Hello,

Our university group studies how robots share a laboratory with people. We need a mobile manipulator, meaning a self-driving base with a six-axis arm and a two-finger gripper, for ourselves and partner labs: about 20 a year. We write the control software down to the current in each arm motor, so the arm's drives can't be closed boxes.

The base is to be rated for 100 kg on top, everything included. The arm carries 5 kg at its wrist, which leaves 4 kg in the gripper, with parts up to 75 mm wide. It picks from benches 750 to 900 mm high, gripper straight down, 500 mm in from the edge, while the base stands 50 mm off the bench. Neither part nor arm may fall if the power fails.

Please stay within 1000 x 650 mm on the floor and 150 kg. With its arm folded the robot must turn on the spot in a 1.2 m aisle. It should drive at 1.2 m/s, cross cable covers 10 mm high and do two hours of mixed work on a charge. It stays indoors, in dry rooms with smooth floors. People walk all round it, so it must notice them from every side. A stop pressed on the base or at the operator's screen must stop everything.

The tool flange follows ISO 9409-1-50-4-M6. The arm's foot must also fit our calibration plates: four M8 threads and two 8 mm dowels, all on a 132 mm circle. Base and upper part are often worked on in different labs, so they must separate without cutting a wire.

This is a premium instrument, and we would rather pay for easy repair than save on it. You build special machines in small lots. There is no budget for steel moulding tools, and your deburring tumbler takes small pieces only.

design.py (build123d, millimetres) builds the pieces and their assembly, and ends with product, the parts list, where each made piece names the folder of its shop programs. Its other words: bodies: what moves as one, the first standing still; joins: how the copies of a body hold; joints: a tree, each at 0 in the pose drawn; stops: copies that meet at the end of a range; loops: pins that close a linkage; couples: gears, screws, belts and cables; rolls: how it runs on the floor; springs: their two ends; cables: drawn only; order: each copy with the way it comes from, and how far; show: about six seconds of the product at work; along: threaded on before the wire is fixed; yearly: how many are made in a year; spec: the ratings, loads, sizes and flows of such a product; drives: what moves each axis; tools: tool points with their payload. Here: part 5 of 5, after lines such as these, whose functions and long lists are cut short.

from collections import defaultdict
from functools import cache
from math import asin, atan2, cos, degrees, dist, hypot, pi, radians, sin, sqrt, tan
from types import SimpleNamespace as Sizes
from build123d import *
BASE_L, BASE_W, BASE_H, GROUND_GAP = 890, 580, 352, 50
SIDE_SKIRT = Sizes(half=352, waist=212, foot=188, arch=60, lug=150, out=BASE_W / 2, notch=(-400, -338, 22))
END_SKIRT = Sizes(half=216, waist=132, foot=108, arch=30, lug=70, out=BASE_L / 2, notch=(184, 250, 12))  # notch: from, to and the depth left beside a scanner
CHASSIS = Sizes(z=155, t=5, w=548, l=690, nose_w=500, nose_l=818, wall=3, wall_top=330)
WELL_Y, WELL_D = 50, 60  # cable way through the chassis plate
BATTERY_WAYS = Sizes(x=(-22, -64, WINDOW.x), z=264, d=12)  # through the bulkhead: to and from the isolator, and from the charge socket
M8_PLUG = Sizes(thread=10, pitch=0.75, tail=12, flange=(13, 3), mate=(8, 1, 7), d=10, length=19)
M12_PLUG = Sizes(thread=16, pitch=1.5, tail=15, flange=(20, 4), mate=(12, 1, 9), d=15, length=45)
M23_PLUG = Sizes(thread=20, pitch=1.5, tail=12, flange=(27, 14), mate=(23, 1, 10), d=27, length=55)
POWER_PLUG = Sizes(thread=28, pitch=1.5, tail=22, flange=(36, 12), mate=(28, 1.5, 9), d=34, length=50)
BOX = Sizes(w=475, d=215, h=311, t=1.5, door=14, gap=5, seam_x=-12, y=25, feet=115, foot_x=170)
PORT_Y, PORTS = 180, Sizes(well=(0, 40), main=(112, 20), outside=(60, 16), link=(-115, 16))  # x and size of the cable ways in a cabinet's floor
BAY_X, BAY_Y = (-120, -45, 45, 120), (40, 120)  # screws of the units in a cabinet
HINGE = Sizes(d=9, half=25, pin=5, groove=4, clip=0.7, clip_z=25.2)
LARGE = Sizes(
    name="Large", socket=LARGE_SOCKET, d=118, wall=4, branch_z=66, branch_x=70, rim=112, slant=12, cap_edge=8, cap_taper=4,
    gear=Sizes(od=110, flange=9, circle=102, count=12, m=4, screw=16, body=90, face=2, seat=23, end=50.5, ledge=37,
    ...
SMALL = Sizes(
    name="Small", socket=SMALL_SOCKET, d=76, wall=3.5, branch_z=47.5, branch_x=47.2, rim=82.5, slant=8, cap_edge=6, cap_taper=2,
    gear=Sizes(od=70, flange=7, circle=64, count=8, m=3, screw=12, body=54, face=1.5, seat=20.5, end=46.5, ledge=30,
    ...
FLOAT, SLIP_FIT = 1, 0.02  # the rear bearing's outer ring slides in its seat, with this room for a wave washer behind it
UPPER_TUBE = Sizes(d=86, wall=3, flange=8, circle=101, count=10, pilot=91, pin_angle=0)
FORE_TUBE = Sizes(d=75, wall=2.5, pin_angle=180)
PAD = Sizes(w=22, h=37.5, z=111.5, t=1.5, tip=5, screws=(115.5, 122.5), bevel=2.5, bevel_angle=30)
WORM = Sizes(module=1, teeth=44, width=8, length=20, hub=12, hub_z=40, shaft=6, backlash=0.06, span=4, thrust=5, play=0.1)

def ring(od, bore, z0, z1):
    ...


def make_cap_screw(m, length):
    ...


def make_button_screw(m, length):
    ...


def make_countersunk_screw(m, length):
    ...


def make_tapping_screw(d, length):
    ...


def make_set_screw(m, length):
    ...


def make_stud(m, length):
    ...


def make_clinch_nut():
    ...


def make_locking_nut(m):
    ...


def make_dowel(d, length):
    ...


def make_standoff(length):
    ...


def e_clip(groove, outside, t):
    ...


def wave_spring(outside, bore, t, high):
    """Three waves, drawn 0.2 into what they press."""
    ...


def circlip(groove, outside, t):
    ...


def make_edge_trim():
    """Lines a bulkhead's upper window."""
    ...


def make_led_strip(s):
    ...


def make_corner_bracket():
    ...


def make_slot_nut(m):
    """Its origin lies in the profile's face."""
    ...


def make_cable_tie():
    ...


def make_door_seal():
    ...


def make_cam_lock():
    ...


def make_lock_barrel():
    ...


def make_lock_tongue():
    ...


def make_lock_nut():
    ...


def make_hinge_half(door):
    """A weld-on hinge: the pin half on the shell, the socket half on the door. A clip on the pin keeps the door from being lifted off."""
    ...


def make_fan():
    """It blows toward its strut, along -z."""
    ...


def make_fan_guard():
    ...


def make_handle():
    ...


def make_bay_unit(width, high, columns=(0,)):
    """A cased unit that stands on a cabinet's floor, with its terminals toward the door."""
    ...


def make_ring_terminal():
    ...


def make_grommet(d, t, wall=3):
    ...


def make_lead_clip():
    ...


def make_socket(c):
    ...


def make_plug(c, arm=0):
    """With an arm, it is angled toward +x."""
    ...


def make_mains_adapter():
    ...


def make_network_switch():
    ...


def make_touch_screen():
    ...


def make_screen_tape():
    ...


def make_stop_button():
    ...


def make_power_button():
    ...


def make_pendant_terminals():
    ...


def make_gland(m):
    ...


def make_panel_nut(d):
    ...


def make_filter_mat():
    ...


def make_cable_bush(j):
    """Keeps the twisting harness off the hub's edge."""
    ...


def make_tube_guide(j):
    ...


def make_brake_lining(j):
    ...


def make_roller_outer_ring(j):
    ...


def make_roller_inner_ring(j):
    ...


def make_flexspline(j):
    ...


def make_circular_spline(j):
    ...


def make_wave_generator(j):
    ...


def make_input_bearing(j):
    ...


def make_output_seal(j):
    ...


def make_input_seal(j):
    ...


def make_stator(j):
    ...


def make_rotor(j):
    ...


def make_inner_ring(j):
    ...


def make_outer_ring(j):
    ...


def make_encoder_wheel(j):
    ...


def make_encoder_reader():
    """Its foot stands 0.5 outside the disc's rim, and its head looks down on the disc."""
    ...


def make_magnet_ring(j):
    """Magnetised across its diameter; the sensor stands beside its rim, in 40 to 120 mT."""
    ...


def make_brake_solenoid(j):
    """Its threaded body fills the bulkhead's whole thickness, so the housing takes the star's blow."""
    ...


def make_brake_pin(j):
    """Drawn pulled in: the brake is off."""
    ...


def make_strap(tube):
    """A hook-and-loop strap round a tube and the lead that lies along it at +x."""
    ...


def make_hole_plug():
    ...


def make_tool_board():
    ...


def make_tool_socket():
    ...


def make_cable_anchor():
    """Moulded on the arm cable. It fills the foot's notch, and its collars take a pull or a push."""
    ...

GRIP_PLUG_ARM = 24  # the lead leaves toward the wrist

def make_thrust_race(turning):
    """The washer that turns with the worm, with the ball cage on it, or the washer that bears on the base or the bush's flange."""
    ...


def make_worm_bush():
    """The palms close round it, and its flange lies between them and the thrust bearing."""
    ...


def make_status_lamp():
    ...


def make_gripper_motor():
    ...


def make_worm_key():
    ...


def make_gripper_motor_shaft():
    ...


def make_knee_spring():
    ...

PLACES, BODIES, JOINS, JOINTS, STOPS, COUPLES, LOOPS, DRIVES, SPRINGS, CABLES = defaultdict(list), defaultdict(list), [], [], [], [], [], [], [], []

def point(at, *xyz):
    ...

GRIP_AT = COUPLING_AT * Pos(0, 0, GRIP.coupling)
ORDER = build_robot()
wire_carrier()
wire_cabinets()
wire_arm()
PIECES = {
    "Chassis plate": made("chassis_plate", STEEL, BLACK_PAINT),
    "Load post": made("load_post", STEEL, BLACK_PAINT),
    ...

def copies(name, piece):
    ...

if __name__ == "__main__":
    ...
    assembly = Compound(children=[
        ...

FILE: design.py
        *copies("Side LED strip", make_led_strip(SIDE_SKIRT)),  # Side LED strip
        *copies("End LED strip", make_led_strip(END_SKIRT)),  # End LED strip
        *copies("Corner bracket", make_corner_bracket()),  # Corner bracket
        *copies("Slot nut M6", make_slot_nut(6)),  # Slot nut M6
        *copies("Slot nut M8", make_slot_nut(8)),  # Slot nut M8
        *copies("Cable tie", make_cable_tie()),  # Cable tie
        *copies("Fan", make_fan()),  # Fan
        *copies("Fan guard", make_fan_guard()),  # Fan guard
        *copies("Filter mat", make_filter_mat()),  # Filter mat
        *copies("Cabinet handle", make_handle()),  # Cabinet handle
        *copies("Cabinet grommet", make_grommet(PORTS.well[1], BOX.t)),  # Cabinet grommet
        *copies("Supply grommet", make_grommet(PORTS.main[1], BOX.t)),  # Supply grommet
        *copies("Bulkhead grommet", make_grommet(BATTERY_WAYS.d, CHASSIS.wall, 2)),  # Bulkhead grommet
        *copies("Edge trim", make_edge_trim()),  # Edge trim
        *copies("Door seal", make_door_seal()),  # Door seal
        *copies("Lead clip", make_lead_clip()),  # Lead clip
        *copies("Cabinet gland", make_gland(16)),  # Cabinet gland
        *copies("Counter nut M16", make_panel_nut(16)),  # Counter nut M16
        *copies("Supply socket", make_socket(POWER_PLUG)),  # Supply socket
        *copies("Supply socket nut", make_panel_nut(POWER_PLUG.thread)),  # Supply socket nut
        *copies("Supply plug", make_plug(POWER_PLUG)),  # Supply plug
        *copies("Signal socket", make_socket(M12_PLUG)),  # Signal socket
        *copies("Signal plug", make_plug(M12_PLUG)),  # Signal plug
        *copies("Arm socket", make_socket(M23_PLUG)),  # Arm socket
        *copies("Arm socket nut", make_panel_nut(M23_PLUG.thread)),  # Arm socket nut
        *copies("Arm plug", make_plug(M23_PLUG)),  # Arm plug
        *copies("Gripper socket", make_socket(M8_PLUG)),  # Gripper socket
        *copies("Gripper plug", make_plug(M8_PLUG, GRIP_PLUG_ARM)),  # Gripper plug
        *copies("Pendant terminals", make_pendant_terminals()),  # Pendant terminals
        *copies("Clinch nut M6", make_clinch_nut()),  # Clinch nut M6
        *copies("Deck earth stud", make_stud(5, 20)),  # Deck earth stud
        *copies("Chassis grommet", make_grommet(WELL_D, CHASSIS.t)),  # Chassis grommet
        *copies("Earth stud", make_stud(5, 10)),  # Earth stud
        *copies("Earth terminal", make_ring_terminal()),  # Earth terminal
        *copies("Pendant gland", make_gland(12)),  # Pendant gland
        *copies("Gland nut", make_panel_nut(12)),  # Gland nut
        *copies("Insert M5", ring(6, 5, -8, 0)),  # Insert M5
        *copies("Sealing washer", ring(7, 3.2, 0, 0.5)),  # Sealing washer
        *copies("Wave spring", wave_spring(LARGE.clutch, LARGE.shaft + 0.3, 0.6, LARGE.spring_h)),  # Wave spring
        *copies("Wave washer", wave_spring(SMALL.clutch, SMALL.shaft + 0.3, 0.45, SMALL.spring_h)),  # Wave washer
        *copies("Hinge pin half", make_hinge_half(False)),  # Hinge pin half
        *copies("Hinge socket half", make_hinge_half(True)),  # Hinge socket half
        *copies("Cam lock", make_cam_lock()),  # Cam lock
        *copies("Lock barrel", make_lock_barrel()),  # Lock barrel
        *copies("Lock nut", make_lock_nut()),  # Lock nut
        *copies("Lock tongue", make_lock_tongue()),  # Lock tongue
        *copies("Supply 48 V", make_bay_unit(62, 210)),  # Supply 48 V
        *copies("Supply 12 V", make_bay_unit(60, 125)),  # Supply 12 V
        *copies("Arm computer", make_bay_unit(58, 190)),  # Arm computer
        *copies("Arm safety unit", make_bay_unit(50, 220)),  # Arm safety unit
        *copies("Inverter", make_bay_unit(120, 240, BAY_X[:2])),  # Inverter
        *copies("Breaker unit", make_bay_unit(100, 90, BAY_X[2:])),  # Breaker unit
        *copies("Mains adapter", make_mains_adapter()),  # Mains adapter
        *copies("Network switch", make_network_switch()),  # Network switch
        *copies("Touch screen", make_touch_screen()),  # Touch screen
        *copies("Screen tape", make_screen_tape()),  # Screen tape
        *copies("Stop button", make_stop_button()),  # Stop button
        *copies("Stop button nut", make_panel_nut(22)),  # Stop button nut
        *copies("Power button", make_power_button()),  # Power button
        *copies("Power button nut", make_panel_nut(16)),  # Power button nut
        *copies("Large crossed roller outer ring", make_roller_outer_ring(LARGE)),  # Large crossed roller outer ring
        *copies("Large crossed roller inner ring", make_roller_inner_ring(LARGE)),  # Large crossed roller inner ring
        *copies("Large circular spline", make_circular_spline(LARGE)),  # Large circular spline
        *copies("Large flexspline", make_flexspline(LARGE)),  # Large flexspline
        *copies("Large wave generator", make_wave_generator(LARGE)),  # Large wave generator
        *copies("Large input bearing", make_input_bearing(LARGE)),  # Large input bearing
        *copies("Large output seal", make_output_seal(LARGE)),  # Large output seal
        *copies("Large input seal", make_input_seal(LARGE)),  # Large input seal
        *copies("Large stator", make_stator(LARGE)),  # Large stator
        *copies("Large rotor", make_rotor(LARGE)),  # Large rotor
        *copies("Large bearing inner ring", make_inner_ring(LARGE)),  # Large bearing inner ring
        *copies("Large bearing outer ring", make_outer_ring(LARGE)),  # Large bearing outer ring
        *copies("Large cable bush", make_cable_bush(LARGE)),  # Large cable bush
        *copies("Large encoder wheel", make_encoder_wheel(LARGE)),  # Large encoder wheel
        *copies("Large magnet ring", make_magnet_ring(LARGE)),  # Large magnet ring
        *copies("Large brake solenoid", make_brake_solenoid(LARGE)),  # Large brake solenoid
        *copies("Large brake pin", make_brake_pin(LARGE)),  # Large brake pin
        *copies("Large brake lining", make_brake_lining(LARGE)),  # Large brake lining
        *copies("Large bearing spring", wave_spring(LARGE.bearing - 0.4, LARGE.race + 2, 0.35, FLOAT)),  # Large bearing spring
        *copies("Large tube guide", make_tube_guide(LARGE)),  # Large tube guide
        *copies("Large circlip", circlip(LARGE.groove, LARGE.shaft + 5, LARGE.clip)),  # Large circlip
        *copies("Small crossed roller outer ring", make_roller_outer_ring(SMALL)),  # Small crossed roller outer ring
        *copies("Small crossed roller inner ring", make_roller_inner_ring(SMALL)),  # Small crossed roller inner ring
        *copies("Small circular spline", make_circular_spline(SMALL)),  # Small circular spline
        *copies("Small flexspline", make_flexspline(SMALL)),  # Small flexspline
        *copies("Small wave generator", make_wave_generator(SMALL)),  # Small wave generator
        *copies("Small input bearing", make_input_bearing(SMALL)),  # Small input bearing
        *copies("Small output seal", make_output_seal(SMALL)),  # Small output seal
        *copies("Small input seal", make_input_seal(SMALL)),  # Small input seal
        *copies("Small stator", make_stator(SMALL)),  # Small stator
        *copies("Small rotor", make_rotor(SMALL)),  # Small rotor
        *copies("Small bearing inner ring", make_inner_ring(SMALL)),  # Small bearing inner ring
        *copies("Small bearing outer ring", make_outer_ring(SMALL)),  # Small bearing outer ring
        *copies("Small cable bush", make_cable_bush(SMALL)),  # Small cable bush
        *copies("Small encoder wheel", make_encoder_wheel(SMALL)),  # Small encoder wheel
        *copies("Small magnet ring", make_magnet_ring(SMALL)),  # Small magnet ring
        *copies("Small brake solenoid", make_brake_solenoid(SMALL)),  # Small brake solenoid
        *copies("Small brake pin", make_brake_pin(SMALL)),  # Small brake pin
        *copies("Small brake lining", make_brake_lining(SMALL)),  # Small brake lining
        *copies("Small bearing spring", wave_spring(SMALL.bearing - 0.4, SMALL.race + 2, 0.25, FLOAT)),  # Small bearing spring
        *copies("Small tube guide", make_tube_guide(SMALL)),  # Small tube guide
        *copies("Small circlip", circlip(SMALL.groove, SMALL.shaft + 5, SMALL.clip)),  # Small circlip
        *copies("Encoder reader", make_encoder_reader()),  # Encoder reader
        *copies("Tool board", make_tool_board()),  # Tool board
        *copies("Tool socket", make_tool_socket()),  # Tool socket
        *copies("Hole plug", make_hole_plug()),  # Hole plug
        *copies("Cable anchor", make_cable_anchor()),  # Cable anchor
        *copies("Upper arm strap", make_strap(UPPER_TUBE)),  # Upper arm strap
        *copies("Forearm strap", make_strap(FORE_TUBE)),  # Forearm strap
        *copies("Gripper motor", make_gripper_motor()),  # Gripper motor
        *copies("Gripper motor shaft", make_gripper_motor_shaft()),  # Gripper motor shaft
        *copies("Thrust bearing shaft washer", make_thrust_race(True)),  # Thrust bearing shaft washer
        *copies("Thrust bearing housing washer", make_thrust_race(False)),  # Thrust bearing housing washer
        *copies("Worm bush", make_worm_bush()),  # Worm bush
        *copies("Worm key", make_worm_key()),  # Worm key
        *copies("Pin clip", e_clip(9, 18.5, 1.1)),  # Pin clip
        *copies("Hinge clip", e_clip(HINGE.groove, HINGE.d, HINGE.clip)),  # Hinge clip
        *copies("Encoder set screw", make_set_screw(2, 3)),  # Encoder set screw
        *copies("Pendant screw", make_tapping_screw(2.9, 9.5)),  # Pendant screw
        *copies("Washer M8", ring(16, 8.4, 0, 1.6)),  # Washer M8
        *copies("Spring washer M4", ring(9, 4.3, 0, 0.5)),  # Spring washer M4
        *copies("Spring washer M6", ring(12, 6.4, 0, 0.5)),  # Spring washer M6
        *copies("Knee spring", make_knee_spring()),  # Knee spring
        *copies("Status lamp", make_status_lamp()),  # Status lamp
        *copies("Button screw M10x25", make_button_screw(10, 25)),  # Button screw M10x25
        *copies("Button screw M3x6", make_button_screw(3, 6)),  # Button screw M3x6
        *copies("Button screw M3x8", make_button_screw(3, 8)),  # Button screw M3x8
        *copies("Button screw M4x10", make_button_screw(4, 10)),  # Button screw M4x10
        *copies("Button screw M4x40", make_button_screw(4, 40)),  # Button screw M4x40
        *copies("Button screw M4x8", make_button_screw(4, 8)),  # Button screw M4x8
        *copies("Button screw M5x10", make_button_screw(5, 10)),  # Button screw M5x10
        *copies("Button screw M5x12", make_button_screw(5, 12)),  # Button screw M5x12
        *copies("Button screw M5x8", make_button_screw(5, 8)),  # Button screw M5x8
        *copies("Button screw M6x12", make_button_screw(6, 12)),  # Button screw M6x12
        *copies("Button screw M8x20", make_button_screw(8, 20)),  # Button screw M8x20
        *copies("Cap screw M2.5x16", make_cap_screw(2.5, 16)),  # Cap screw M2.5x16
        *copies("Cap screw M3x10", make_cap_screw(3, 10)),  # Cap screw M3x10
        *copies("Cap screw M3x12", make_cap_screw(3, 12)),  # Cap screw M3x12
        *copies("Cap screw M3x16", make_cap_screw(3, 16)),  # Cap screw M3x16
        *copies("Cap screw M3x20", make_cap_screw(3, 20)),  # Cap screw M3x20
        *copies("Cap screw M4x12", make_cap_screw(4, 12)),  # Cap screw M4x12
        *copies("Cap screw M4x16", make_cap_screw(4, 16)),  # Cap screw M4x16
        *copies("Cap screw M4x30", make_cap_screw(4, 30)),  # Cap screw M4x30
        *copies("Cap screw M5x16", make_cap_screw(5, 16)),  # Cap screw M5x16
        *copies("Cap screw M6x12", make_cap_screw(6, 12)),  # Cap screw M6x12
        *copies("Cap screw M6x25", make_cap_screw(6, 25)),  # Cap screw M6x25
        *copies("Cap screw M8x25", make_cap_screw(8, 25)),  # Cap screw M8x25
        *copies("Countersunk screw M3x10", make_countersunk_screw(3, 10)),  # Countersunk screw M3x10
        *copies("Countersunk screw M4x12", make_countersunk_screw(4, 12)),  # Countersunk screw M4x12
        *copies("Countersunk screw M8x20", make_countersunk_screw(8, 20)),  # Countersunk screw M8x20
        *copies("Countersunk screw M8x25", make_countersunk_screw(8, 25)),  # Countersunk screw M8x25
        *copies("Dowel 3x6", make_dowel(3, 6)),  # Dowel 3x6
        *copies("Dowel 4x12", make_dowel(4, 12)),  # Dowel 4x12
        *copies("Dowel 4x14", make_dowel(4, 14)),  # Dowel 4x14
        *copies("Dowel 4x26", make_dowel(4, 26)),  # Dowel 4x26
        *copies("Dowel 4x35", make_dowel(4, 35)),  # Dowel 4x35
        *copies("Dowel 5x30", make_dowel(5, 30)),  # Dowel 5x30
        *copies("Dowel 6x12", make_dowel(6, 12)),  # Dowel 6x12
        *copies("Dowel 8x20", make_dowel(8, 20)),  # Dowel 8x20
        *copies("Locking nut M4", make_locking_nut(4)),  # Locking nut M4
        *copies("Locking nut M5", make_locking_nut(5)),  # Locking nut M5
        *copies("Locking nut M8", make_locking_nut(8)),  # Locking nut M8
        *copies("Standoff M3x20", make_standoff(20)),  # Standoff M3x20
        *copies("Standoff M3x30", make_standoff(30)),  # Standoff M3x30
        *copies("Standoff M3x6", make_standoff(6)),  # Standoff M3x6
    ])

product = {
    "name": "Mobile manipulator",
    "yearly": 20,
    "pieces": PIECES,
    "bodies": dict(BODIES),
    "joins": JOINS,
    "joints": JOINTS,
    "stops": STOPS,
    "loops": LOOPS,
    "couples": COUPLES,
    "springs": SPRINGS,
    "drives": DRIVES,
    "tools": [{"on": "Tool flange-1", "at": point(GRIP_AT, 0, 0, PAD.z + PAD.h / 2), "payload_kg": 4}],  # 5 kg at the flange, less the gripper
    "rolls": {"along": [0, -1, 0], "wheels": [["left wheel", "Tyre-1"], ["right wheel", "Tyre-2"], *[[f"castor roll {k}", f"Castor wheel-{k}"] for k in (1, 2, 3, 4)]]},
    # 24 V, 63 A at rated loads (137 A at all peaks together): battery with its own fuse > isolator and 80 A fuse > power unit (red and black, 16 mm2).
    #   Charging, 15 A: charge socket and its 20 A fuse > isolator (red) > battery > power unit's minus bar > charge socket (black, both 4 mm2).
    #   Power unit > two contactors in series > motor controller, 2 x 30 A > each wheel's motor, encoder and brake (orange).
    #   Power unit > computer, router and safety controller (red), four ultrasonic sensors (black).
    #   Power unit > four light strips (black, the common plus) > one return for each colour (red, green, blue) > power unit.
    #   Computer > cameras, gyro, router, motor controller and safety controller (blue).
    #   Safety controller > scanners, contactor coils and both channels of the panel's stop button (yellow), power button (black).
    # 24 V, 39 A (74 A peak): power unit > plug on the panel > 50 A breaker > inverter (red and black, 10 mm2).
    # 230 V, 3.7 A (7.1 A peak): inverter > residual-current breaker > both supplies and the hub's adapter (black, each through a gland).
    #   Each shell, each door and the deck has its own earth (green).
    # 12 V, 3.5 A of 6: small supply > arm computer, fans and, through the arm safety unit, the pendant.
    # 24 V, 1.9 A (6.5 A peak) of 7.5: small supply > arm safety unit's 7 A tool output > lead outside the arm (0.75 mm2 and RS-485) > 8 A plug > gripper.
    #   The gripper lights its own lamp.
    # 48 V, 12.5 A (25 A peak): large supply > arm safety unit, which limits the current > 30 A plug > arm cable > six drive boards in a chain > tool board.
    #   Each drive board feeds its motor (orange; 17 A peak, wrists 3.6 A) and reads its thermistor (white, two cores), its encoder (grey) and the magnet ring.
    # 48 V, 0.25 A: arm safety unit > brake line (in the blue lead) > each brake solenoid (red and black). No bridge can feed this line.
    # Data: carrier computer > router > plug on the panel > hub > arm computer > arm safety unit > RS-485 (blue) > drive boards.
    # Either stop button opens two channels: the pendant's at the arm safety unit, the panel's at the safety controller; a yellow link joins the two.
    #   The motors brake; after 0.5 s at the latest the contactors drop and 48 V and the brake line are cut, so the pins spring into standing stars.
    "cables": CABLES,
    "order": ORDER,
    "show": [
        {"move": {"roll": 500}, "seconds": 1.5},
        {"move": {"base": -86, "shoulder": 56, "elbow": -10, "wrist 1": 46, "wrist 3": -45}, "seconds": 1.5},
        {"move": {"gripper": 40 * WORM.teeth, "right knee": 0, "left knee": 0}, "seconds": 0.6},
        {"move": {"base": 4, "shoulder": 20, "elbow": -30, "wrist 1": -10, "wrist 2": 60, "wrist 3": 45}, "seconds": 1.3},
        {"move": {"base": 94, "shoulder": 56, "elbow": -10, "wrist 1": 46, "wrist 2": 0, "wrist 3": 135}, "seconds": 1.3},
        {"move": {"gripper": 0, "right knee": 0, "left knee": 0}, "seconds": 0.6},
    ],
    "spec": {"size": [BASE_L, BASE_W, None], "grams": 130000, "volts": 24, "ip": 20,
             "mates": [["Tool flange-1", "PCD 50"], ["Arm foot-1", "PCD 132"]]},
}
